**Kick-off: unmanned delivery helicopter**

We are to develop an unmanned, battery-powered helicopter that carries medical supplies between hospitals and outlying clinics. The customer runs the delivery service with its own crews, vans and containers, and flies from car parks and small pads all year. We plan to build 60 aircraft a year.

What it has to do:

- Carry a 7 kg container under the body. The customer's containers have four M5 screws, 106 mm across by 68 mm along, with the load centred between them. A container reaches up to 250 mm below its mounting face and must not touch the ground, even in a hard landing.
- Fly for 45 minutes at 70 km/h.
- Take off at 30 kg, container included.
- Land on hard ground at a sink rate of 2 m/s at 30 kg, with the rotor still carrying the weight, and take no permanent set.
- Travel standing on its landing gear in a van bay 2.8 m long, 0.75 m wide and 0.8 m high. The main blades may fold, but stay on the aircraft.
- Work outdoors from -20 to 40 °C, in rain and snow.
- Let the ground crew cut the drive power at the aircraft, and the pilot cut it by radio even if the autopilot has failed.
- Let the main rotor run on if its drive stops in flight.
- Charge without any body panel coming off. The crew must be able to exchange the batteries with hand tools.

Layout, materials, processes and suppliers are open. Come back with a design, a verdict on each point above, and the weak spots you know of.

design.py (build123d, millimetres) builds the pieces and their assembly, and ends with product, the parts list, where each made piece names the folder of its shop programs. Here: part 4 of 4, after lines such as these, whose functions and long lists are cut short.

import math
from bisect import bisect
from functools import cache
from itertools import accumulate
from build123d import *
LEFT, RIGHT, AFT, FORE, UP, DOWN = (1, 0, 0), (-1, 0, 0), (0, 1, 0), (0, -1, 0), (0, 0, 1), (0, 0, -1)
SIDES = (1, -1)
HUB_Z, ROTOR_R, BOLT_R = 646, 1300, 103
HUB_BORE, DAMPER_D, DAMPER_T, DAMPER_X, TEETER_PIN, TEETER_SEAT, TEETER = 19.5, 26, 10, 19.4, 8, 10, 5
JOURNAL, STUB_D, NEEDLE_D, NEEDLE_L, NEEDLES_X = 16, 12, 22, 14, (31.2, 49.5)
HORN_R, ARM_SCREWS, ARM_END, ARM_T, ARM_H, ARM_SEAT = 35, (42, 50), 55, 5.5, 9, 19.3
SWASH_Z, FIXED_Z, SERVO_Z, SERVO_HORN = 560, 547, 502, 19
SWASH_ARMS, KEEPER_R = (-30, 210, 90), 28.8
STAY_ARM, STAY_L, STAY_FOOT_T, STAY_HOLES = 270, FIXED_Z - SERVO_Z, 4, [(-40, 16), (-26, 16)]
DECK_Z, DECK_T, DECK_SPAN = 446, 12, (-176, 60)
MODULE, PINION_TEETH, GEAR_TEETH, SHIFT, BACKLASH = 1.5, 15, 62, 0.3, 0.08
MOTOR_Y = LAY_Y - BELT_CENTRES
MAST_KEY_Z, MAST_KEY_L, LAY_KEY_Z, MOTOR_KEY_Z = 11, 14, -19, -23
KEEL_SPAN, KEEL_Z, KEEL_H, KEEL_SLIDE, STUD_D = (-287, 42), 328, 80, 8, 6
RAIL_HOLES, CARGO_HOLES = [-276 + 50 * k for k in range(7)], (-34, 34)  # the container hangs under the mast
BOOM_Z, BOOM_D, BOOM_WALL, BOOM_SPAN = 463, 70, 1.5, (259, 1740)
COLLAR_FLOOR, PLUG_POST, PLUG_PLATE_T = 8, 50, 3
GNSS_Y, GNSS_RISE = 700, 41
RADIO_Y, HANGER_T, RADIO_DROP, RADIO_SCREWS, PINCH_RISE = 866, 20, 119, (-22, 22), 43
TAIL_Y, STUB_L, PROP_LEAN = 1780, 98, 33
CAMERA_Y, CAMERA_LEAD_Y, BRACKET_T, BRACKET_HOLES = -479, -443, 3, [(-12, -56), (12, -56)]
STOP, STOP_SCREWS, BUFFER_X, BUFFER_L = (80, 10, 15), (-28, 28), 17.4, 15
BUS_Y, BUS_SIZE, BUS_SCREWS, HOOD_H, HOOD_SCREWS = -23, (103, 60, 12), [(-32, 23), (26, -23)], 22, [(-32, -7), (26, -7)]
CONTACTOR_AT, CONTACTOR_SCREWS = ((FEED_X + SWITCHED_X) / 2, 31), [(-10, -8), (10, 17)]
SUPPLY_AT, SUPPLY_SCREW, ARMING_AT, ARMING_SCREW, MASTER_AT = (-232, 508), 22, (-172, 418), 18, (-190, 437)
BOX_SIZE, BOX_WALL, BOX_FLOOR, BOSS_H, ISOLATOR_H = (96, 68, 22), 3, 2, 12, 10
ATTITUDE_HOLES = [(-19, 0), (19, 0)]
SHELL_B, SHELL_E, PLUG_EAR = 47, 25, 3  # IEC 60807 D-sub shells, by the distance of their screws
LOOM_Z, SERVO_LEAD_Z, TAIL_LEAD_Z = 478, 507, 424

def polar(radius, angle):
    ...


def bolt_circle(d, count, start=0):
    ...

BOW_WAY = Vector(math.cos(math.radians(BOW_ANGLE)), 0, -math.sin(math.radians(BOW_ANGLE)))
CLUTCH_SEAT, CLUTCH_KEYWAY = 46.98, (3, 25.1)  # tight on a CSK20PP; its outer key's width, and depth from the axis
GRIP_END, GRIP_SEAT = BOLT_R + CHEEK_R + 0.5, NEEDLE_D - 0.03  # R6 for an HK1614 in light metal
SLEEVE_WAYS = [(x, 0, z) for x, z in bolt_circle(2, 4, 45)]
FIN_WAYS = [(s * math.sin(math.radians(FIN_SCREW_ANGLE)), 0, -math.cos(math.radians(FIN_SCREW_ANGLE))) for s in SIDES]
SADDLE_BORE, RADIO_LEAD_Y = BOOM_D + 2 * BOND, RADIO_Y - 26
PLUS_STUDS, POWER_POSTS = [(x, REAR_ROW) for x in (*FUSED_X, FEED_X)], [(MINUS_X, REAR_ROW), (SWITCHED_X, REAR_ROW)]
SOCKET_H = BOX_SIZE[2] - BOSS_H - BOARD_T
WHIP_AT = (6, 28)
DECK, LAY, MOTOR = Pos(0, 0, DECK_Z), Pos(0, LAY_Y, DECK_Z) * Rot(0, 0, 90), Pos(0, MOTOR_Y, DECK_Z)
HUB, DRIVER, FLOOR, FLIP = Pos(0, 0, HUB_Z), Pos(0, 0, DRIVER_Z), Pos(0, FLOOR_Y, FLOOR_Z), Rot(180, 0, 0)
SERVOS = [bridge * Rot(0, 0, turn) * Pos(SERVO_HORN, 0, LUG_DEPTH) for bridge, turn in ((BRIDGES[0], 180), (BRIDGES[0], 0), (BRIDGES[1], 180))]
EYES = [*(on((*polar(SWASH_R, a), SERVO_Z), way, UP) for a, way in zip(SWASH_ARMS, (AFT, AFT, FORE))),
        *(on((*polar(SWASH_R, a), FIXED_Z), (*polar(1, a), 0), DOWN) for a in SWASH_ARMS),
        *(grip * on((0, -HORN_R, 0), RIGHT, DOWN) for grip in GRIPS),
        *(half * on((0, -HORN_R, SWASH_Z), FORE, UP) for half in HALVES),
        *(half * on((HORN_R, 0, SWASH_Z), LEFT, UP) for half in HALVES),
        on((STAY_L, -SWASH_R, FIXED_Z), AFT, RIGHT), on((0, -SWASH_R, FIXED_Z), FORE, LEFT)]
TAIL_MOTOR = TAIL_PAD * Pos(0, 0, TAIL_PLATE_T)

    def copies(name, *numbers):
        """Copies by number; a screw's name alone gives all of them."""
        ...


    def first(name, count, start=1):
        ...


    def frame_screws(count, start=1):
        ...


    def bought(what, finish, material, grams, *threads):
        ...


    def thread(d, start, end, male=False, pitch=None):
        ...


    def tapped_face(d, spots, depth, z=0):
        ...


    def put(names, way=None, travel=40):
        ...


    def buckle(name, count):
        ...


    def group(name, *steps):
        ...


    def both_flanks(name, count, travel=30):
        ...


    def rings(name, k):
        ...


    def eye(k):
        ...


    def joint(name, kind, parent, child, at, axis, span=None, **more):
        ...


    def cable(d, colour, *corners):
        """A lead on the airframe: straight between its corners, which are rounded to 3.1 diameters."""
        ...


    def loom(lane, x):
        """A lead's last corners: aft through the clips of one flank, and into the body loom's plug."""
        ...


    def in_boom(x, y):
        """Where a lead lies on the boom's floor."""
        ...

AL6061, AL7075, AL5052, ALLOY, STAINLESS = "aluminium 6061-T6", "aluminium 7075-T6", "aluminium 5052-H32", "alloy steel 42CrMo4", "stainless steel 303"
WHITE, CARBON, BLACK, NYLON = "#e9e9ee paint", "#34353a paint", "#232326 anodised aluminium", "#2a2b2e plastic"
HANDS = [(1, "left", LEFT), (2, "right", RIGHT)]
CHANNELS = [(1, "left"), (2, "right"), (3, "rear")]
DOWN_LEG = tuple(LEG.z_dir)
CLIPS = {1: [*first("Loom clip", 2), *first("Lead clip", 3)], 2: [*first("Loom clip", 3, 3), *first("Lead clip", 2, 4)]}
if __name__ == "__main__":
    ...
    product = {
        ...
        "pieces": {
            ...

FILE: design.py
            "Main controller": bought("motor controller ESC 12S 200 A with governor, heat sink and M5 terminals, potted", BLACK, AL6061, 320,
                                      *tapped_face(3, BUS_SCREWS, -8), *tapped_face(5, POWER_POSTS, -13)),
            "Tail controller": bought("motor controller ESC 12S 40 A with heat sink, potted", BLACK, AL6061, 35, *tapped_face(3, CONTACTOR_SCREWS, -8)),
            "Contactor": bought("sealed DC contactor 60 V 200 A with precharge, coil 8 V", "black plastic", "PBT-GF30 V0", 140),
            "Fuse": bought("bolt-down fuse 58 V 100 A", "#27508f plastic", "PBT-GF30 V0", 5),
            "Branch fuse": bought("bolt-down fuse 58 V 30 A", "#d9731a plastic", "PBT-GF30 V0", 5),
            "Charge socket": bought("keyed panel socket, two poles, 30 A", "black plastic", "PA6 V0", 20, *tapped_face(3, bolt_circle(2 * ARMING_SCREW, 2), 8)),
            "Charge cap": bought("blanking plug for a panel socket", "black rubber", "rubber EPDM", 5),
            "Master switch": bought("sealed toggle switch with locking lever", "chrome", "PA6 V0", 6, thread(6, (0, 0, 0), (0, 0, 8), True, 0.75)),
            "Panel nut": bought("panel nut M6x0.75", "chrome", "brass C360", 0.5, thread(6, (0, 0, 0), (0, 0, 2), False, 0.75)),
            "Magnet wheel": bought("magnetic encoder ring 8x24x4 on a steel hub, 16 poles", "blackened steel", "steel C45", 11),
            "Rotor speed sensor": bought("Hall speed sensor, 5 V, sealed", "black plastic", "PA6", 4),
            **{name: bought(f"sealed D-sub socket, {poles} poles, upright", "tin", "zinc", grams, *tapped_face(3, bolt_circle(shell, 2), SOCKET_H))
               for name, poles, shell, grams in (("Body loom socket", 25, SHELL_B, 20), ("Tail loom socket", 9, SHELL_E, 10))},
            "Body loom plug": bought("sealed D-sub plug with hood, 25 poles", "black plastic", "PA6 V0", 24),
            "Tail loom plug": bought("sealed D-sub plug with hood, 9 poles", "black plastic", "PA6 V0", 12),
            "Boom plug": bought("D-sub plug 13W3, float-mounted, three poles of 30 A and ten for signals", "tin", "PBT-GF30 V0", 12),
            "Boom socket": bought("D-sub socket 13W3, three poles of 30 A and ten for signals", "tin", "PBT-GF30 V0", 14),
            "Plug post": bought("hexagon spacer M3x50 with stud", "aluminium", AL6061, 3.5,
                                thread(3, (0, 0, 0), (0, 0, -6), True), thread(3, (0, 0, PLUG_POST), (0, 0, PLUG_POST - 8))),
            "Lid vent": bought("screw-in membrane vent M6x0.75 with seal", "black plastic", "PA6", 0.5, thread(6, (0, 0, 0), (0, 0, -5), True, 0.75)),
            "Arming socket": bought("panel socket, two poles, 10 A", "black plastic", "PA6 V0", 20, *tapped_face(3, bolt_circle(2 * ARMING_SCREW, 2), 8)),
            "Arming plug": bought("arming plug, bridged, 10 A", "white plastic", "PA6 V0", 14),
            "Regulator": bought("servo power regulator 60 V in, 8 V 30 A out, with switch input, backup input and a fused 15 A socket for each servo", BLACK, AL6061, 80,
                                *tapped_face(3, bolt_circle(2 * SUPPLY_SCREW, 2), 8)),
            "Backup battery": bought("lithium-ion battery 2S 7.4 V 0.9 Ah 40 C with protection board and thermistor", "#27508f plastic", "PC", 55),
            "Isolator": bought("rubber isolator 10x10, M3 stud and nut", "black rubber", "rubber NR", 3,
                               thread(3, (0, 0, 0), (0, 0, 5.5)), thread(3, (0, 0, ISOLATOR_H), (0, 0, ISOLATOR_H + 6), True)),
            "Attitude unit": bought("attitude and heading sensor IMU, 5 V, serial", "#d9731a plastic", AL6061, 25,
                                    *tapped_face(3, [(x, 0) for x, _ in ATTITUDE_HOLES], 8)),
            "Camera": bought("video camera with CAN height sensor, 8 V, sealed", "#1d1d20 plastic", "PC", 130, *tapped_face(3, [(-10, 0), (10, 0)], -7)),
            "Satellite antenna": bought("GNSS receiver with antenna, 5 V, adhesive base", "#3a3d42 plastic", "ASA", 45),
            "Radio": bought("radio modem 900 MHz with video transmitter, 2.4 GHz pilot receiver and cut-off contact, 8 V", "#1d1d20 plastic", "PC", 160,
                            *(thread(4, (0, 0, z), (0, 8, z)) for z in RADIO_SCREWS), thread(6, (*WHIP_AT, -41), (*WHIP_AT, -34))),
            "Whip antenna": bought("whip antenna 900 MHz", "#1d1d20 plastic", "ASA", 24, thread(6, (0, 0, 0), (0, 0, 6), True)),
            "Stop receiver": bought("coded radio receiver 433 MHz with latching cut-off contact, 8 V, sealed, and hand-held sender", "#1d1d20 plastic", "PC", 25),
        },
        "bodies": {
            "frame": [],
            # The clutch is drawn locked, as under power; if the motor stops, the mast runs on inside the gear
            "rotor": ["Mast-1", *first("Mast bearing inner", 2), "Lift bearing shaft ring-1", "Mast spacer-1", "Sprag clutch-1", "Mast key-1", "Main gear-1",
                      "End washer-3", "Magnet wheel-1", "Mast screw, thread lock-1", *first("Pivot screw", 2), "Rotor hub-1", "Hub bolt-1", "Hub nut-1",
                      *first("Hub washer", 2), *copies("Hub pinch screw"), "Clutch key-1", *first("Teeter bush", 2), *first("Damper", 2)],
            "layshaft": ["Layshaft-1", *first("Layshaft bearing inner", 2), "Layshaft key-1", "Large pulley-1", "Pulley washer-1",
                         "Layshaft screw, thread lock-1"],
            "motor": ["Main motor rotor-1", "Motor key-1", "Motor pulley-1", "Motor pulley washer-1", "Pulley screw, thread lock-1"],
            "tail rotor": ["Tail motor rotor-1", "Tail propeller-1", *copies("Propeller screw")],
            "spindle": ["Spindle-1", "Teeter pin-1", *first("Teeter clip", 2), *first("Grip shim", 2), *first("Thrust bearing shaft ring", 2),
                        *first("End washer", 2), *copies("Spindle screw, thread lock")],
            "swash ball": ["Swash ball-1"],
            "turning ring": ["Turning ring-1", "Swash race-1", "Swash bearing inner-1", "Swash circlip-1", "Race circlip-1",
                             *first("Rod end ball", 4, 9), *first("Link bolt", 4, 9)],
            "fixed ring": ["Fixed ring-1", "Swash bearing outer-1", *copies("Keeper screw"), *first("Keeper washer", 3), *copies("Rod end ball", 4, 5, 6, 14),
                           *copies("Link bolt", 4, 5, 6, 14)],
            "stay": ["Servo rod-4", *copies("Rod end", 13, 14), *copies("Jam nut", 11, 12)],
            **{f"{side} horn": [f"{name}-{k}" for name in ("Servo output", "Servo horn", "Horn screw", "Rod end ball", "Link bolt")] for k, side in CHANNELS},
            **{f"{side} servo link": [f"Servo rod-{k}", *copies("Rod end", k, k + 3), *copies("Jam nut", k, k + 3)] for k, side in CHANNELS},
            **{f"{side} grip": [*(f"{name}-{k}" for name in ("Blade grip", "Bearing carrier", "Grip set screw", "Thrust bearing housing ring", "Pitch arm",
                                                             "Blade bolt", "Blade washer", "Blade nut")),
                                *first("Grip bearing", 2, 2 * k - 1), *first("Arm screw", 2, 2 * k - 1), f"Rod end ball-{k + 6}", f"Link bolt-{k + 6}"]
               for k, side, _ in HANDS},
            **{f"{side} blade": [f"Main blade-{k}"] for k, side, _ in HANDS},
            **{f"{side} pitch link": [f"Pitch rod-{k}", *copies("Rod end", k + 6, k + 8), *copies("Jam nut", k + 6, k + 8)] for k, side, _ in HANDS},
            **{f"{side} follower arm": [f"Follower arm-{k}", f"Pivot bush-{k}", f"Pivot screw-{k + 2}"] for k, side, _ in HANDS},
            **{f"{side} follower link": [f"Follower link-{k}", f"Pivot bush-{k + 2}", f"Rod end-{k + 10}"] for k, side, _ in HANDS},
        },
        "joins": [
            # The sheet flows into the clinch nuts' undercuts, the tail inserts are melted in, and plugs hold by their sprung contacts
            *([f"Keel nut-{k + 1}", f"Side plate-{k // 4 + 1}", "press"] for k in range(8)),
            *([f"Tray nut-{k + 1}", "Power tray-1" if k % 4 < 2 else "Avionics tray-1", "press"] for k in range(8)),
            *([f"Bow pad-{k}", f"Bow clamp-{k}", "glue"] for k in (1, 2)),
            *([spacer, "Keel box-1", "glue"] for spacer in first("Cargo spacer", 4)),
            ["Leg socket-1", "Rear leg-1", "clamp"], ["Rotor hub-1", "Mast-1", "clamp"],
            *([sole, foot, "glue"] for sole, foot in zip(first("Sole", 3), ("Front foot-1", "Front foot-2", "Heel buffer-1"))),
            ["Heel buffer-1", "Rear foot-1", "glue"],
            *([dowel, "Gearbox plate-1", "press"] for dowel in first("Cover dowel", 2)),
            ["Mast bearing outer-1", "Gearbox plate-1", "press"], ["Mast bearing outer-2", "Mast tower-1", "press"],
            ["Mast bearing inner-2", "Mast-1", "press"], ["Lift bearing shaft ring-1", "Mast-1", "press"], ["Mast seal-1", "Mast tower-1", "press"],
            ["Layshaft bearing outer-1", "Gearbox plate-1", "press"],
            ["Layshaft bearing inner-2", "Layshaft-1", "press"], ["Sprag clutch-1", "Main gear-1", "press"],
            ["Swash bearing outer-1", "Fixed ring-1", "press"], ["Swash bearing inner-1", "Turning ring-1", "press"],
            ["Swash race-1", "Turning ring-1", "press"], ["Teeter pin-1", "Spindle-1", "press"],
            *([bush, "Rotor hub-1", "press"] for bush in first("Teeter bush", 2)),
            *([bush, seat, "press"] for bush, seat in zip(first("Pivot bush", 4), (*first("Follower arm", 2), *first("Follower link", 2)))),
            ["Clutch key-1", "Main gear-1", "glue"],  # retaining compound
            *([damper, "Rotor hub-1", "press"] for damper in first("Damper", 2)),
            *([f"Grip bearing-{k + 1}", f"Bearing carrier-{k // 2 + 1}", "press"] for k in range(4)),
            *([name, "Tail boom-1", "glue"] for name in ("Boom sleeve-1", "Antenna saddle-1", "Tail housing-1")),
            *([name, "Tail boom-1", "clamp"] for name in ("Radio clamp-1", *first("Boom band", 4))),
            ["Stop receiver-1", "Radio-1", "glue"],
            ["Satellite antenna-1", "Antenna saddle-1", "glue"], ["Plug plate-1", "Boom sleeve-1", "glue"], ["Pull loop-1", "Middle cowl-1", "glue"],
            ["Lid gasket-1", "Avionics box-1", "glue"], ["Charge cap-1", "Charge socket-1", "press"],
            *([f"{end} loom socket-1", "Flight board-1", "solder"] for end in ("Body", "Tail")),
            *([insert, "Tail housing-1", "press"] for insert in first("Tail insert", 4)),
            ["Arming plug-1", "Arming socket-1", "press"], ["Battery plug-1", "Keel battery-1", "press"], ["Battery plug-2", "Nose battery-1", "press"],
            *([nut, "Tail boom-1", "stake"] for nut in first("Boom nut", 6)),
            *([strap, held, "tie"] for pack, count, bed in (("Keel", 2, "Keel box-1"), ("Nose", 2, "Nose floor-1"), ("Backup", 1, "Side plate-1"))
              for strap in first(f"{pack} strap", count) for held in (f"{pack} battery-1", bed)),  # buckled
            *([pad, "Nose floor-1", "glue"] for pad in first("Nose pad", 2)),
            *([pad, bed, "glue"] for pad, bed in zip(first("End pad", 3), ("Nose floor-1", "Nose floor-1", "Pack stop-1"))),
            *([strip, "Power tray-1", "glue"] for strip in first("Edge strip", 2)),
            *([clip, f"Side plate-{k}", "glue"] for k in (1, 2) for clip in CLIPS[k]),
            ["Camera grommet-1", "Camera bracket-1", "snap"], *([grommet, "Tail boom-1", "snap"] for grommet in first("Boom grommet", 2)),
        ],

        "joints": [
            joint("main rotor", "hinge", "frame", "rotor", (0, 0, DECK_Z), DOWN),
            joint("layshaft", "hinge", "frame", "layshaft", LAY.position, DOWN),
            joint("main motor", "hinge", "frame", "motor", MOTOR.position, DOWN),
            joint("tail rotor", "hinge", "frame", "tail rotor", TAIL_MOTOR.position, RIGHT),
            joint("teeter", "hinge", "rotor", "spindle", HUB.position, AFT, [-TEETER, TEETER]),
            *(joint(f"{side} pitch", "hinge", "spindle", f"{side} grip", HUB.position, -Vector(way), [-21, 21]) for _, side, way in HANDS),
            *(joint(f"{side} lag", "hinge", f"{side} grip", f"{side} blade", HUB.position + Vector(way) * BOLT_R, UP, [-98, 96],
                    holds_by=[f"Blade grip-{k}", f"Main blade-{k}"]) for k, side, way in HANDS),
            joint("collective", "slide", "rotor", "swash ball", (0, 0, SWASH_Z), UP, [-12.5, 12.5]),
            # The ball itself is free to turn; the followers keep the ring in step with the mast
            joint("cyclic", "ball", "swash ball", "turning ring", (0, 0, SWASH_Z), UP, {"tilt": [-14, 14], "lean": [-14, 14], "turn": [0, 0]}),
            joint("swash bearing", "hinge", "turning ring", "fixed ring", (0, 0, FIXED_Z), UP),
            # The controller also keeps the three together within -3 to 13 degrees of collective and 8 of cyclic; at opposite ends they would bind
            # Cyclic beyond 4 degrees only trims out the flapping of forward flight: on the ground and in hover it is held to 4, inside the teeter and clear of the boom
            *(joint(f"{side} servo", "hinge", "frame", f"{side} horn", SERVOS[k - 1].position, way, [-40, 50])
              for (k, side), way in zip(CHANNELS, (FORE, AFT, FORE))),
            *(joint(f"{side} servo link", "ball", f"{side} horn", f"{side} servo link", EYES[k - 1].position, AFT) for k, side in CHANNELS),
            joint("stay", "ball", "frame", "stay", EYES[12].position, AFT),
            *(joint(f"{side} pitch link", "ball", f"{side} grip", f"{side} pitch link", EYES[k + 5].position, LEFT) for k, side, _ in HANDS),
            *(joint(f"{side} follower", "hinge", "rotor", f"{side} follower arm", DRIVER.position, AFT) for _, side, _ in HANDS),
            *(joint(f"{side} follower link", "hinge", f"{side} follower arm", f"{side} follower link", DRIVER.position + Vector(way) * HORN_R, AFT)
              for _, side, way in HANDS),
        ],
        "loops": [
            *({"type": "ball", "between": [f"{side} servo link", "fixed ring"], "at": EYES[k + 2].position, "axis": UP} for k, side in CHANNELS),
            *({"type": "ball", "between": [f"{side} pitch link", "turning ring"], "at": EYES[k + 7].position, "axis": UP} for k, side, _ in HANDS),
            *({"type": "ball", "between": [f"{side} follower link", "turning ring"], "at": EYES[k + 9].position, "axis": UP} for k, side, _ in HANDS),
            {"type": "ball", "between": ["stay", "fixed ring"], "at": EYES[13].position, "axis": AFT},
        ],
        "couples": [
            {"follows": "layshaft", "drive": "main rotor", "ratio": -GEAR_TEETH / PINION_TEETH, "between": ["Layshaft-1", "Main gear-1"]},
            {"follows": "main motor", "drive": "layshaft", "between": ["Motor pulley-1", "Large pulley-1"], "belt": "Belt-1"},
        ],
        "drives": [
            {"joint": "main rotor", "by": ["Main motor stator-1", "Main motor rotor-1"], "rated": 30, "peak": 40, "speed": 6900, "brake": False},
            {"joint": "tail rotor", "by": ["Tail motor stator-1", "Tail motor rotor-1"], "rated": 0.7, "peak": 1.2, "speed": 39000, "brake": False},
            *({"joint": f"{side} servo", "by": [f"Servo case-{k}", f"Servo output-{k}"], "rated": 2, "peak": 5, "speed": 500, "brake": False}
              for k, side in CHANNELS),
        ],
        "carries": [{"on": first("Cargo rail", 2), "newtons": 70}],
        "tolerances": {"Main gear": {"features": [{"at": [0, CLUTCH_SEAT / 2, MAST_KEY_Z], "size": "H6"}]},
                       "Bearing carrier": {"features": [{"at": [NEEDLES_X[1], GRIP_SEAT / 2, 0], "size": "H6"}]},
                       "together": [["Gearbox plate", "Gearbox cover"]]},
        "tools": [{"on": "Keel box-1", "at": [0, sum(CARGO_HOLES) / 2, KEEL_Z], "payload_kg": 7}],
        # Rails
        # 44 V, 85 A hovering and 160 A peak: keel and nose battery (10 mm2 and a 100 A fuse each), plus bar, contactor, posts to the main controller, minus bar
        # Branches of 2.5 mm2 with a 30 A fuse each: the tail controller behind the contactor; regulator and charge socket ahead of it
        # 8 V, 24 A peak: regulator, backup battery behind it, both shut off by the master switch. It feeds each servo directly (0.75 mm2, 7.5 A peak),
        # and 1.2 A through the flight board to contactor coil, camera, radio and stop receiver
        # 5 V and 3.3 V, 0.2 A: made on the flight board for attitude unit, satellite receiver, speed sensor, barometer and processor
        # Main motor: main controller, three phases of 16 mm2 and the Hall lead. Tail motor: tail controller, three phases of 2.5 mm2 through the boom plug
        # Servos and controllers: a pulse output each. Attitude unit, satellite receiver and radio: a serial port each. Rotor and motor speed: a timer input each
        # Both batteries' gauges and the height sensor: CAN. Bus voltage: from the regulator to a divider. Video: from the camera across the board to the radio
        # Stop: the contactor's coil lies in series with the arming plug, the processor's switch, the radio's cut-off and the stop receiver's
        "cables": [
            # The leads' lugs, lacing and small plugs are left off
            cable(6.5, "red", (-20.5, -214, 393.5), (-20.5, -214, 515.5), (-22, -312, 515.5), (-22, -312, 474.5), (-22, -278, 474.5)),  # keel battery, with slack
            cable(6.5, "black", (-31.5, -214, 393.5), (-31.5, -214, 522), (-34, -312, 522), (-42, -312, 481), (-42, -276.5, 481)),
            cable(2, "grey", (-26, -214, 413.5), (-26, -214, LOOM_Z), (-26, -200, LOOM_Z), *loom(-42.4, -8.5)),
            cable(6.5, "red", (-14.5, -370, 443), (-14.5, -370, 490), (-6, -300, 474.5), (-6, -278, 474.5)),  # nose battery
            cable(6.5, "black", (-25.5, -370, 443), (-25.5, -370, 490), (-42, -304, 474), (-42, -278, 474)),
            cable(2, "grey", (-20, -370, 463), (-20, -370, 499), (30, -290, 496), (36, -183, 496), *loom(46, 13)),
            cable(3, "red", (42, -278, 476), (42, -299, 476), (34, -299, 417), (28, -221, 417), (28, -221, 440)),  # tail controller's supply
            cable(3, "black", (-38.8, -241, 473), (-38.8, -203, 473), (-37, -203, 424), (28, -212, 424), (28, -212, 440)),
            cable(3, "red", (8.4, -277.7, 475), (8.4, -300, 475), (8.4, -300, 498), (-47, -281, 503), (-47, -267, 503)),  # regulator's supply
            cable(3, "black", (-45.2, -241, 473), (-45.2, -218, 473), (-48, -218, 494)),
            cable(3, "red", (11.6, -277.7, 474), (12, -299, 474), (12, -299, 413), (12, -180, 413), (-40, -180, 413)),  # charge socket
            cable(3, "black", (-42, -239.7, 473), (-42, -196, 473), (-29, -180, 440), (-29, -180, 421), (-40, -180, 421)),
            cable(2, "grey", (-43, -186, 437), (-35, -186, 437), (-40, -183, 462), (-51, -203, 469), (-52, -223, 474), (-52, -223, 494)),  # master switch
            *(cable(3, colour, (41, y, 517), (0, y, 529), (-28, y, 531), (-46, y, 536), (-48, y, 522)) for colour, y in (("red", -210), ("black", -206))),  # backup battery
            *(cable(8, "blue", (x, MOTOR_Y - math.sqrt(30 ** 2 - x ** 2), 453), (x, -186, 453), (x, -219, 437), (x, -231, 437)) for x in (-9, 0, 9)),  # main motor's phases
            cable(2.5, "grey", (-4.5, -168, 458), (-4.5, -186, 458), (-4.5, -219, 443), (-4.5, -231, 443)),  # its Hall lead
            *(cable(3, "blue", (38 + 4 * k, -212, 440), (38 + 4 * k, -212, 430), (46.5 + 3.2 * k, -180, 430), (46.5 + 3.2 * k, -130, 430),
                    (46.5 + 3.2 * k, -108, TAIL_LEAD_Z), (46.5 + 3.2 * k, 66, TAIL_LEAD_Z), (46.5 + 3.2 * k, 95, 470), (38 + 3.4 * k, 143 + 2 * k, 470),
                    (4 + 4 * k, 170 + 2 * k, 470), (4 + 4 * k, 220, BOOM_Z), (4 + 4 * k, 242, BOOM_Z)) for k in range(3)),  # tail motor, to the boom plug
            *(cable(3, "blue", (8 + 4 * k, 262, BOOM_Z), (8 + 4 * k, 280, BOOM_Z), in_boom(12 + 3.2 * k, 360), in_boom(12 + 3.2 * k, 1000),
                    in_boom(3.2 * k, 1250), in_boom(3.2 * k, 1420), in_boom(3.2 * k - 10, 1660), (3.2 * k - 4, 1745, 459), (3.2 * k - 6, TAIL_Y + 3.2 * k, 457 + 3.2 * k),
                    (-33.5, TAIL_Y + 3.2 * k, 429), (-50.5, TAIL_Y + 3.2 * k, 416), (-50.5, TAIL_Y + 3.2 * k, 441)) for k in (-1, 0, 1)),  # and on from its socket
            cable(4, "red", (-44, -197, 497), (-44, -190, 497), (-46, -174, LOOM_Z), *loom(-46, -12.5)),  # board's supply, servo pulses, bus voltage
            cable(3.5, "orange", (-43, -71, SERVO_LEAD_Z), (-43, -78, SERVO_LEAD_Z), (-48, -95, SERVO_LEAD_Z), (-48, -197, SERVO_LEAD_Z)),  # servos
            cable(3.5, "orange", (40, -71, SERVO_LEAD_Z), (40, -90, SERVO_LEAD_Z), (-43.5, -90, SERVO_LEAD_Z), (-43.5, -197, SERVO_LEAD_Z)),
            cable(3.5, "orange", (-43, 93, SERVO_Z), (-43, 105, SERVO_Z), (-53, 105, LOOM_Z), (-53, -163, LOOM_Z), (-52, -183, 499), (-52, -197, 499)),
            cable(2.5, "grey", (-15.2, -231, 447), (-15.2, -199, 447), (-17, -199, LOOM_Z), *loom(-39.4, -5)),  # main controller
            cable(2.5, "grey", (45, -183, 449), (45, -174, 449), (51, -174, LOOM_Z), *loom(51, 17)),  # tail controller
            cable(2.5, "yellow", (35, -183, 462), (38, -160, 462), (38, -130, 462), (41.7, -130, 413), (41.7, -150, 413)),  # coil to arming socket
            cable(2.5, "yellow", (41.7, -150, 421), (41.7, -140, 421), (41.7, -140, LOOM_Z), *loom(41.7, 9)[1:]),
            cable(2.5, "grey", (0, 25, 431), (0, 70, 431), (2, 82, 471), (2, 110, 471)),  # rotor speed sensor
            cable(3, "black", (0, -458, 262), (0, CAMERA_LEAD_Y, 262), (0, CAMERA_LEAD_Y, 302), (-61, -436, 302), (-61, -418, 330), (-61, -418, 434),
                  (-61, -310, 494), (-61, -296, 487), (-61, -218, 485), (-49.6, -192, LOOM_Z), *loom(-49.6, -17)),
            cable(2, "grey", (0, 134, 477), (0, 134, 497), (0, 117, 497), (0, 117, 487)),  # attitude unit
            cable(5, "black", (-10, 166, 473), (-10, 176, 473), (-10, 220, BOOM_Z), (-10, 242, BOOM_Z)),  # tail loom, to the boom plug
            cable(3, "black", (0, GNSS_Y, BOOM_Z + GNSS_RISE), (0, GNSS_Y, 470), in_boom(-12, GNSS_Y - 80), in_boom(-12, 360), (-12, 280, BOOM_Z), (-12, 262, BOOM_Z)),
            cable(3, "black", (0, RADIO_Y + 32, 385), (0, RADIO_Y + 32, 400), (16, RADIO_Y + 18, 400), (16, RADIO_Y - 14, 400), (0, RADIO_LEAD_Y, 408),
                  (0, RADIO_LEAD_Y, 443), in_boom(-6, RADIO_LEAD_Y - 80), in_boom(-6, 360), (-6, 280, BOOM_Z), (-6, 262, BOOM_Z)),
            cable(3, "black", (-13, 884, 303), (-13, 884, 281), (13, 884, 281), (13, 884, 303)),  # the link between the radio's modem and transmitter
            cable(2, "grey", (-8, 905, 385), (-8, 905, 398), (-8, 920, 398), (-8, 920, 372)),  # stop receiver: its supply, and the coil's circuit through its contact
        ],
        "order": [
            put("Gearbox plate-1"),
            put(rings("Mast bearing", 1), UP), put(rings("Layshaft bearing", 1), UP), put(first("Cover dowel", 2), UP),
            group("gear", put("Main gear-1"), put("Sprag clutch-1", DOWN), put("Clutch key-1", DOWN)),
            group("mast", put("Mast-1"), put("Mast key-1", LEFT), put("@gear", DOWN), put("Mast spacer-1", DOWN),
                  put(["Lift bearing shaft ring-1", "Lift bearing housing ring-1"], UP, 170), put("Lift shim-1", UP, 160)),
            group("layshaft", put("Layshaft-1"), put(rings("Layshaft bearing", 2), UP)),
            put("@mast", UP), put("@layshaft", UP, 70), put("End washer-3", DOWN), put("Magnet wheel-1", DOWN), put("Mast screw, thread lock-1", DOWN),
            put("Rotor speed sensor-1", DOWN), put(copies("Sensor screw"), DOWN),
            put("Gearbox cover-1", UP, 190), put(copies("Cover screw"), UP), put("Mast tower-1", UP, 170), put(copies("Tower screw"), UP, 60),
            put(rings("Mast bearing", 2), UP, 130), put("Mast seal-1", UP, 130),
            group("motor", put("Motor plate-1"), put(["Main motor stator-1", "Main motor rotor-1"], UP, 60), put(copies("Motor screw"), DOWN),
                  put("Motor key-1", LEFT), put("Motor pulley-1", DOWN), put("Motor pulley washer-1", DOWN), put("Pulley screw, thread lock-1", DOWN)),
            put("@motor", UP, 60), put(first("Motor clamp washer", 4), UP), put(copies("Motor clamp screw"), UP),
            put("Layshaft key-1", AFT, 4), put("Large pulley-1", DOWN), put("Pulley washer-1", DOWN), put("Layshaft screw, thread lock-1", DOWN),
            buckle("Belt", 1),  # over the flanged pulley first, then walked onto the plain one

            *(group(f"{side} servo link", put(f"Servo rod-{k}"), put(f"Jam nut-{k}", DOWN), put(f"Jam nut-{k + 3}", UP),
                    put(eye(k), DOWN), put(eye(k + 3), UP)) for k, side in CHANNELS),
            group("stay", put("Servo rod-4"), put("Jam nut-11", LEFT), put("Jam nut-12", RIGHT), put(eye(13), LEFT), put(eye(14), RIGHT)),
            group("front servos", put("Servo bridge-1"), put("Stay bracket-1", FORE), put(copies("Stay screw"), FORE), put("@stay", AFT), put("Link bolt-13", AFT),
                  *(put([f"Servo case-{k}", f"Servo output-{k}"], AFT) for k in (1, 2)),
                  put(first("Servo screw", 8), AFT), put(first("Servo horn", 2), AFT), put(first("Horn screw", 2), AFT),
                  put("@left servo link", AFT), put("@right servo link", AFT), put(first("Link bolt", 2), AFT)),
            group("rear servo", put("Servo bridge-2"), put(["Servo case-3", "Servo output-3"], FORE), put(first("Servo screw", 4, 9), FORE),
                  put("Servo horn-3", FORE), put("Horn screw-3", FORE),
                  put("@rear servo link", FORE), put("Link bolt-3", FORE)),
            group("bus", put("Bus block-1"), put(copies("Terminal stud"), DOWN), put(first("Base nut", 9), UP)),
            group("power", put("Power tray-1"), put(copies("Tray nut", 1, 2), RIGHT, 10), put(copies("Tray nut", 5, 6), LEFT, 10),
                  put("Edge strip-1", LEFT, 10), put("Edge strip-2", AFT, 10), put("@bus", UP), put("Main controller-1", DOWN), put(copies("Bus screw"), UP),
                  put(first("Power post", 2), UP), put(["Plus bar-1", "Minus bar-1", *first("Bar washer", 5)], UP), put("Bar washer-6", UP),
                  put("Contactor-1", UP), put("Tail controller-1", DOWN), put(copies("Contactor screw"), UP),
                  put([*first("Fuse", 2), *first("Branch fuse", 2)], UP), put(first("Terminal nut", 9), UP),
                  put(first("Terminal washer", 2), UP), put(copies("Terminal screw"), UP), put("Bus hood-1", UP), put(copies("Hood screw"), UP)),
            group("lid", put("Avionics lid-1"), put(["Attitude unit-1", "Lid vent-1"], UP), put([*copies("Attitude screw"), "Panel nut-2"], DOWN)),
            group("board", put("Flight board-1"), put(["Body loom socket-1", "Tail loom socket-1"], UP)),
            group("tray", put("Avionics tray-1"), put(copies("Tray nut", 3, 4), RIGHT, 10), put(copies("Tray nut", 7, 8), LEFT, 10)),
            group("avionics", put("Avionics box-1"), put(first("Isolator", 4), DOWN), put("@board", UP), put(copies("Board screw"), UP),
                  put("Lid gasket-1", UP), put("@lid", UP), put(copies("Lid screw"), UP), put("@tray", DOWN), put(copies("Isolator screw"), DOWN)),
            group("boom seat", put("Boom bulkhead-1"), put("Boom collar-1", AFT), put(copies("Collar screw"), FORE),
                  put(first("Plug post", 2), AFT, 140), put("Boom plug-1", AFT, 90), put(first("Boom plug screw", 2), AFT, 90)),
            *(group(f"{side} plate", put(f"Side plate-{k}"), put(first("Keel nut", 4, 4 * k - 3), -Vector(way)), put(first("Keel stud", 2, 2 * k - 1), way),
                    put([*first("Latch post", 4, 4 * k - 3), *first("Cowl post", 4, 4 * k - 3)], way), put(first("Post screw", 8, 8 * k - 7), -Vector(way)),
                    put(inside, -Vector(way)), put(outside, way))
              for (k, side, way), inside, outside in zip(HANDS, (["Arming socket-1", *CLIPS[1]], ["Regulator-1", "Charge socket-1", "Master switch-1", *CLIPS[2][:3]]),
                                                         (first("Unit screw", 2), [*first("Unit screw", 4, 3), "Panel nut-1"]))),
            put("@right plate", RIGHT), put(frame_screws(5, 20), RIGHT),
            put("@front servos", UP, 160), put(frame_screws(2, 25), RIGHT), put("@rear servo", UP, 160), put(frame_screws(2, 27), RIGHT),
            put("Nose floor-1", LEFT), put(frame_screws(3, 29), RIGHT), put("Rear bulkhead-1", LEFT), put(frame_screws(3, 32), RIGHT),
            put("@boom seat", LEFT), put(frame_screws(4, 35), RIGHT), put(first("Lead clip", 2, 4), RIGHT, 10),
            put("@power", LEFT, 120), put("@avionics", LEFT, 120), put(first("Tray screw", 4, 5), RIGHT),
            put("@left plate", LEFT), put(frame_screws(19), LEFT), put(first("Tray screw", 4), LEFT),
            put(first("Pack buffer", 2), FORE), put(["Body loom plug-1", "Tail loom plug-1"], UP), put(copies("Loom plug screw"), UP),
            put("Backup battery-1", UP), buckle("Backup strap", 1),

            {"put": ["Stern tube-1"], "path": [[0, 24, 0], [0, 0, -120]]},
            put(copies("Stern screw", 1, 2), LEFT), put(copies("Stern screw", 5, 6), RIGHT), put(copies("Stern screw", 9, 10), DOWN),
            put("Leg socket-1", DOWN_LEG), put(copies("Stern screw", 3, 4), LEFT), put(copies("Stern screw", 7, 8), RIGHT),
            put("Rear leg-1", DOWN_LEG, 80), put("Leg pinch screw-1", LEFT), put("Rear foot-1", DOWN_LEG, 80),
            put("Heel bolt-1", LEFT, 70), put("Foot nut-3", RIGHT),
            *(group(f"{side} bow clamp", put(f"Bow clamp-{k}"), put(f"Bow pad-{k}", UP)) for k, side, _ in HANDS),
            put("Front bow-1", DOWN), put("@left bow clamp", DOWN), put("@right bow clamp", DOWN), put(copies("Bow screw"), DOWN),
            *(step for k, s in zip((1, 2), SIDES) for step in (put(f"Front foot-{k}", (s * BOW_WAY.X, 0, BOW_WAY.Z), 60),
                                                               put(f"Foot bolt-{k}", (0, s, 0), 60), put(f"Foot nut-{k}", (0, -s, 0)))),
            put("Heel buffer-1", DOWN), put(first("Sole", 3), DOWN),
            group("camera", put("Camera bracket-1"), put("Camera grommet-1", UP, 10), put("Camera-1", DOWN), put(copies("Camera screw"), UP)),
            put("@camera", DOWN), put(copies("Bracket screw"), DOWN),

            group("swashplate", put("Fixed ring-1"), put(rings("Swash bearing", 1), UP), put(first("Keeper washer", 3), UP), put(copies("Keeper screw"), UP),
                  put("Turning ring-1", UP), put("Swash circlip-1", DOWN), put(["Swash race-1", "Swash ball-1"], DOWN), put("Race circlip-1", DOWN)),
            put("@swashplate", UP, 100), *(put(f"Link bolt-{k}", (*polar(1, a), 0), 20) for k, a in zip((4, 5, 6, 14), (*SWASH_ARMS, STAY_ARM))),
            *(group(f"{side} follower", put(f"Follower link-{k}"), put(f"Pivot bush-{k + 2}", (0, way[0], 0)), put(eye(k + 10), DOWN),
                    put(f"Follower arm-{k}", (0, way[0], 0)), put(f"Pivot bush-{k}", (0, way[0], 0)),
                    put(f"Pivot screw-{k + 2}", (0, -way[0], 0))) for k, side, way in HANDS),
            *(group(f"{side} carrier", put(f"Bearing carrier-{k}"), put(f"Grip bearing-{2 * k}", -Vector(way)), put(f"Grip bearing-{2 * k - 1}", -Vector(way)))
              for k, side, way in HANDS),
            group("head", put("Rotor hub-1"), put("Teeter bush-1", AFT), put("Teeter bush-2", FORE), put("Spindle-1", LEFT, 110), put("Teeter pin-1", FORE, 50),
                  put(first("Teeter clip", 2), UP, 20),
                  *(put(name, way, 70) for k, side, way in HANDS
                    for name in (f"Damper-{k}", f"Grip shim-{k}", f"@{side} carrier", [f"Thrust bearing shaft ring-{k}", f"Thrust bearing housing ring-{k}"],
                                 f"End washer-{k}", f"Spindle screw, thread lock-{k}", f"Blade grip-{k}")),
                  *(step for k, _, way in HANDS for step in (put(f"Grip set screw-{k}", (0, way[0], -1), 15), put(f"Pitch arm-{k}", (0, -way[0], 0)),
                                                             put(first("Arm screw", 2, 2 * k - 1), (0, -way[0], 0))))),
            put("@head", UP, 50), put("Hub washer-1", FORE, 10), put("Hub bolt-1", FORE, 50), put("Hub washer-2", AFT, 15), put("Hub nut-1", AFT, 15),
            put("Hub pinch screw-1", AFT), put("Hub pinch screw-2", FORE),
            *(step for k, side, way in HANDS for step in (put(f"@{side} follower", way), put(f"Pivot screw-{k}", (0, way[0], 0)), put(f"Link bolt-{k + 10}", way))),
            *(group(f"{side} pitch link", put(f"Pitch rod-{k}"), put(f"Jam nut-{k + 6}", UP), put(f"Jam nut-{k + 8}", DOWN),
                    put(eye(k + 6), UP), put(eye(k + 8), DOWN)) for k, side, _ in HANDS),
            *(step for k, side, way in HANDS for step in (put(f"@{side} pitch link", (0, -way[0], 0), 15), put(f"Link bolt-{k + 6}", -Vector(way), 18),
                                                          put(f"Link bolt-{k + 8}", (0, -way[0], 0), 17))),

            group("tail drive", put("Tail motor plate-1"), put(["Tail motor stator-1", "Tail motor rotor-1"], RIGHT), put(copies("Tail motor screw"), LEFT)),
            group("sleeve", put("Boom sleeve-1"), put("Plug plate-1", AFT, 140), put("Boom socket-1", FORE), put(first("Boom plug screw", 2, 3), FORE)),
            group("tail", put("Tail boom-1"), put("Boom grommet-1", UP, 10), put("Boom grommet-2", DOWN, 10), put("@sleeve", FORE, 140),
                  *(put(name, AFT, 1250) for name in ("Boom band-1", "Boom band-2", "Antenna saddle-1", "Radio clamp-1", "Boom band-3", "Boom band-4")),
                  put("Satellite antenna-1", UP), put("Radio pinch screw-1", LEFT), put("Radio pinch nut-1", RIGHT),
                  put("Radio-1", AFT), put(copies("Radio screw"), FORE), put("Whip antenna-1", DOWN), put("Stop receiver-1", AFT),
                  *(put(nut, way, 15) for nut, way in zip(first("Boom nut", 6), (*[FIN_WAYS[0]] * 2, *[FIN_WAYS[1]] * 2, RIGHT, DOWN))),
                  put("Ventral fin-1", DOWN), put(copies("Fin screw", 1, 2), FIN_WAYS[0]), put(copies("Fin screw", 3, 4), FIN_WAYS[1]),
                  put("Tail housing-1", AFT, 100), put("Housing screw-1", RIGHT), put("Housing screw-2", DOWN), put(first("Tail insert", 4), RIGHT),
                  put("@tail drive", RIGHT), put(copies("Tail plate screw"), RIGHT), put("Tail propeller-1", RIGHT), put(copies("Propeller screw"), RIGHT)),
            put("@tail", AFT, 100), *(put(name, way) for name, way in zip(copies("Sleeve screw"), SLEEVE_WAYS)),

            group("keel", put("Keel box-1"), put(first("Cargo spacer", 4), DOWN, 10), put(first("Cargo rail", 2), UP, 80), *both_flanks("Rail screw", 7),
                  put("Pack stop-1", UP, 80), put(copies("Stop screw"), DOWN), put("End pad-3", AFT, 10), put("Keel battery-1", UP, 80), buckle("Keel strap", 2)),
            {"put": ["@keel"], "path": [[0, -KEEL_SLIDE, 0], [0, 0, -90]]}, *both_flanks("Keel screw", 2),
            {"put": ["Battery plug-1"], "path": [[0, 0, 20], [-60, 0, 0]]},
            put(first("Nose pad", 2), UP, 20), put(first("End pad", 2), UP, 20), {"put": ["Nose battery-1"], "path": [[0, 0, STOP[2]], [0, -130, 0]]},
            buckle("Nose strap", 2), put("Battery plug-2", UP), put("Charge cap-1", RIGHT),
            {"put": ["Rear cowl-1"], "path": [[0, 230, 0], [0, 0, 150]]}, *both_flanks("Rear cowl screw", 1),
            group("middle cowl", put("Middle cowl-1"), put("Pull loop-1", DOWN)), {"put": ["@middle cowl"], "path": [[0, 0, 52], [0, -40, 0], [0, 0, 220]]},
            *both_flanks("Cowl plate", 1), *both_flanks("Middle cowl screw", 1), *both_flanks("Upper cowl screw", 1),
            put("Nose cowl-1", FORE, 360), *both_flanks("Nose cowl screw", 1), *both_flanks("Latch strap", 2), *both_flanks("Latch screw", 4),
            *both_flanks("Front latch head screw", 1), *both_flanks("Rear latch head screw", 1),
            put("Main blade-1", LEFT), put("Main blade-2", RIGHT), put(first("Blade bolt", 2), UP, 50), put(first("Blade washer", 2), DOWN, 15),
            put(first("Blade nut", 2), DOWN, 15), put("Arming plug-1", LEFT),
        ],
        "show": [
            {"move": {"main rotor": 180, "tail rotor": 900, "left servo": 25, "right servo": 25, "rear servo": 25}, "seconds": 1.8},
            {"move": {"main rotor": 360, "tail rotor": 1800, "left servo": 15, "right servo": 15, "rear servo": 47}, "seconds": 1.3, "steady": True},
            {"move": {"main rotor": 540, "tail rotor": 2700, "left servo": 47, "right servo": 15, "rear servo": 15}, "seconds": 1.3, "steady": True},
            {"move": {"main rotor": 720, "tail rotor": 3600, "left servo": -15, "right servo": -15, "rear servo": 13}, "seconds": 1.8},
        ],
        "spec": {
            "grams": 23000,
            "volts": 44, "watts": 2200, "run_hours": 0.75,  # at 70 km/h; hovering with the container takes about 3,700 W
            "use": "outdoor", "celsius": [-20, 40], "rpm": 1150,
        },
    }
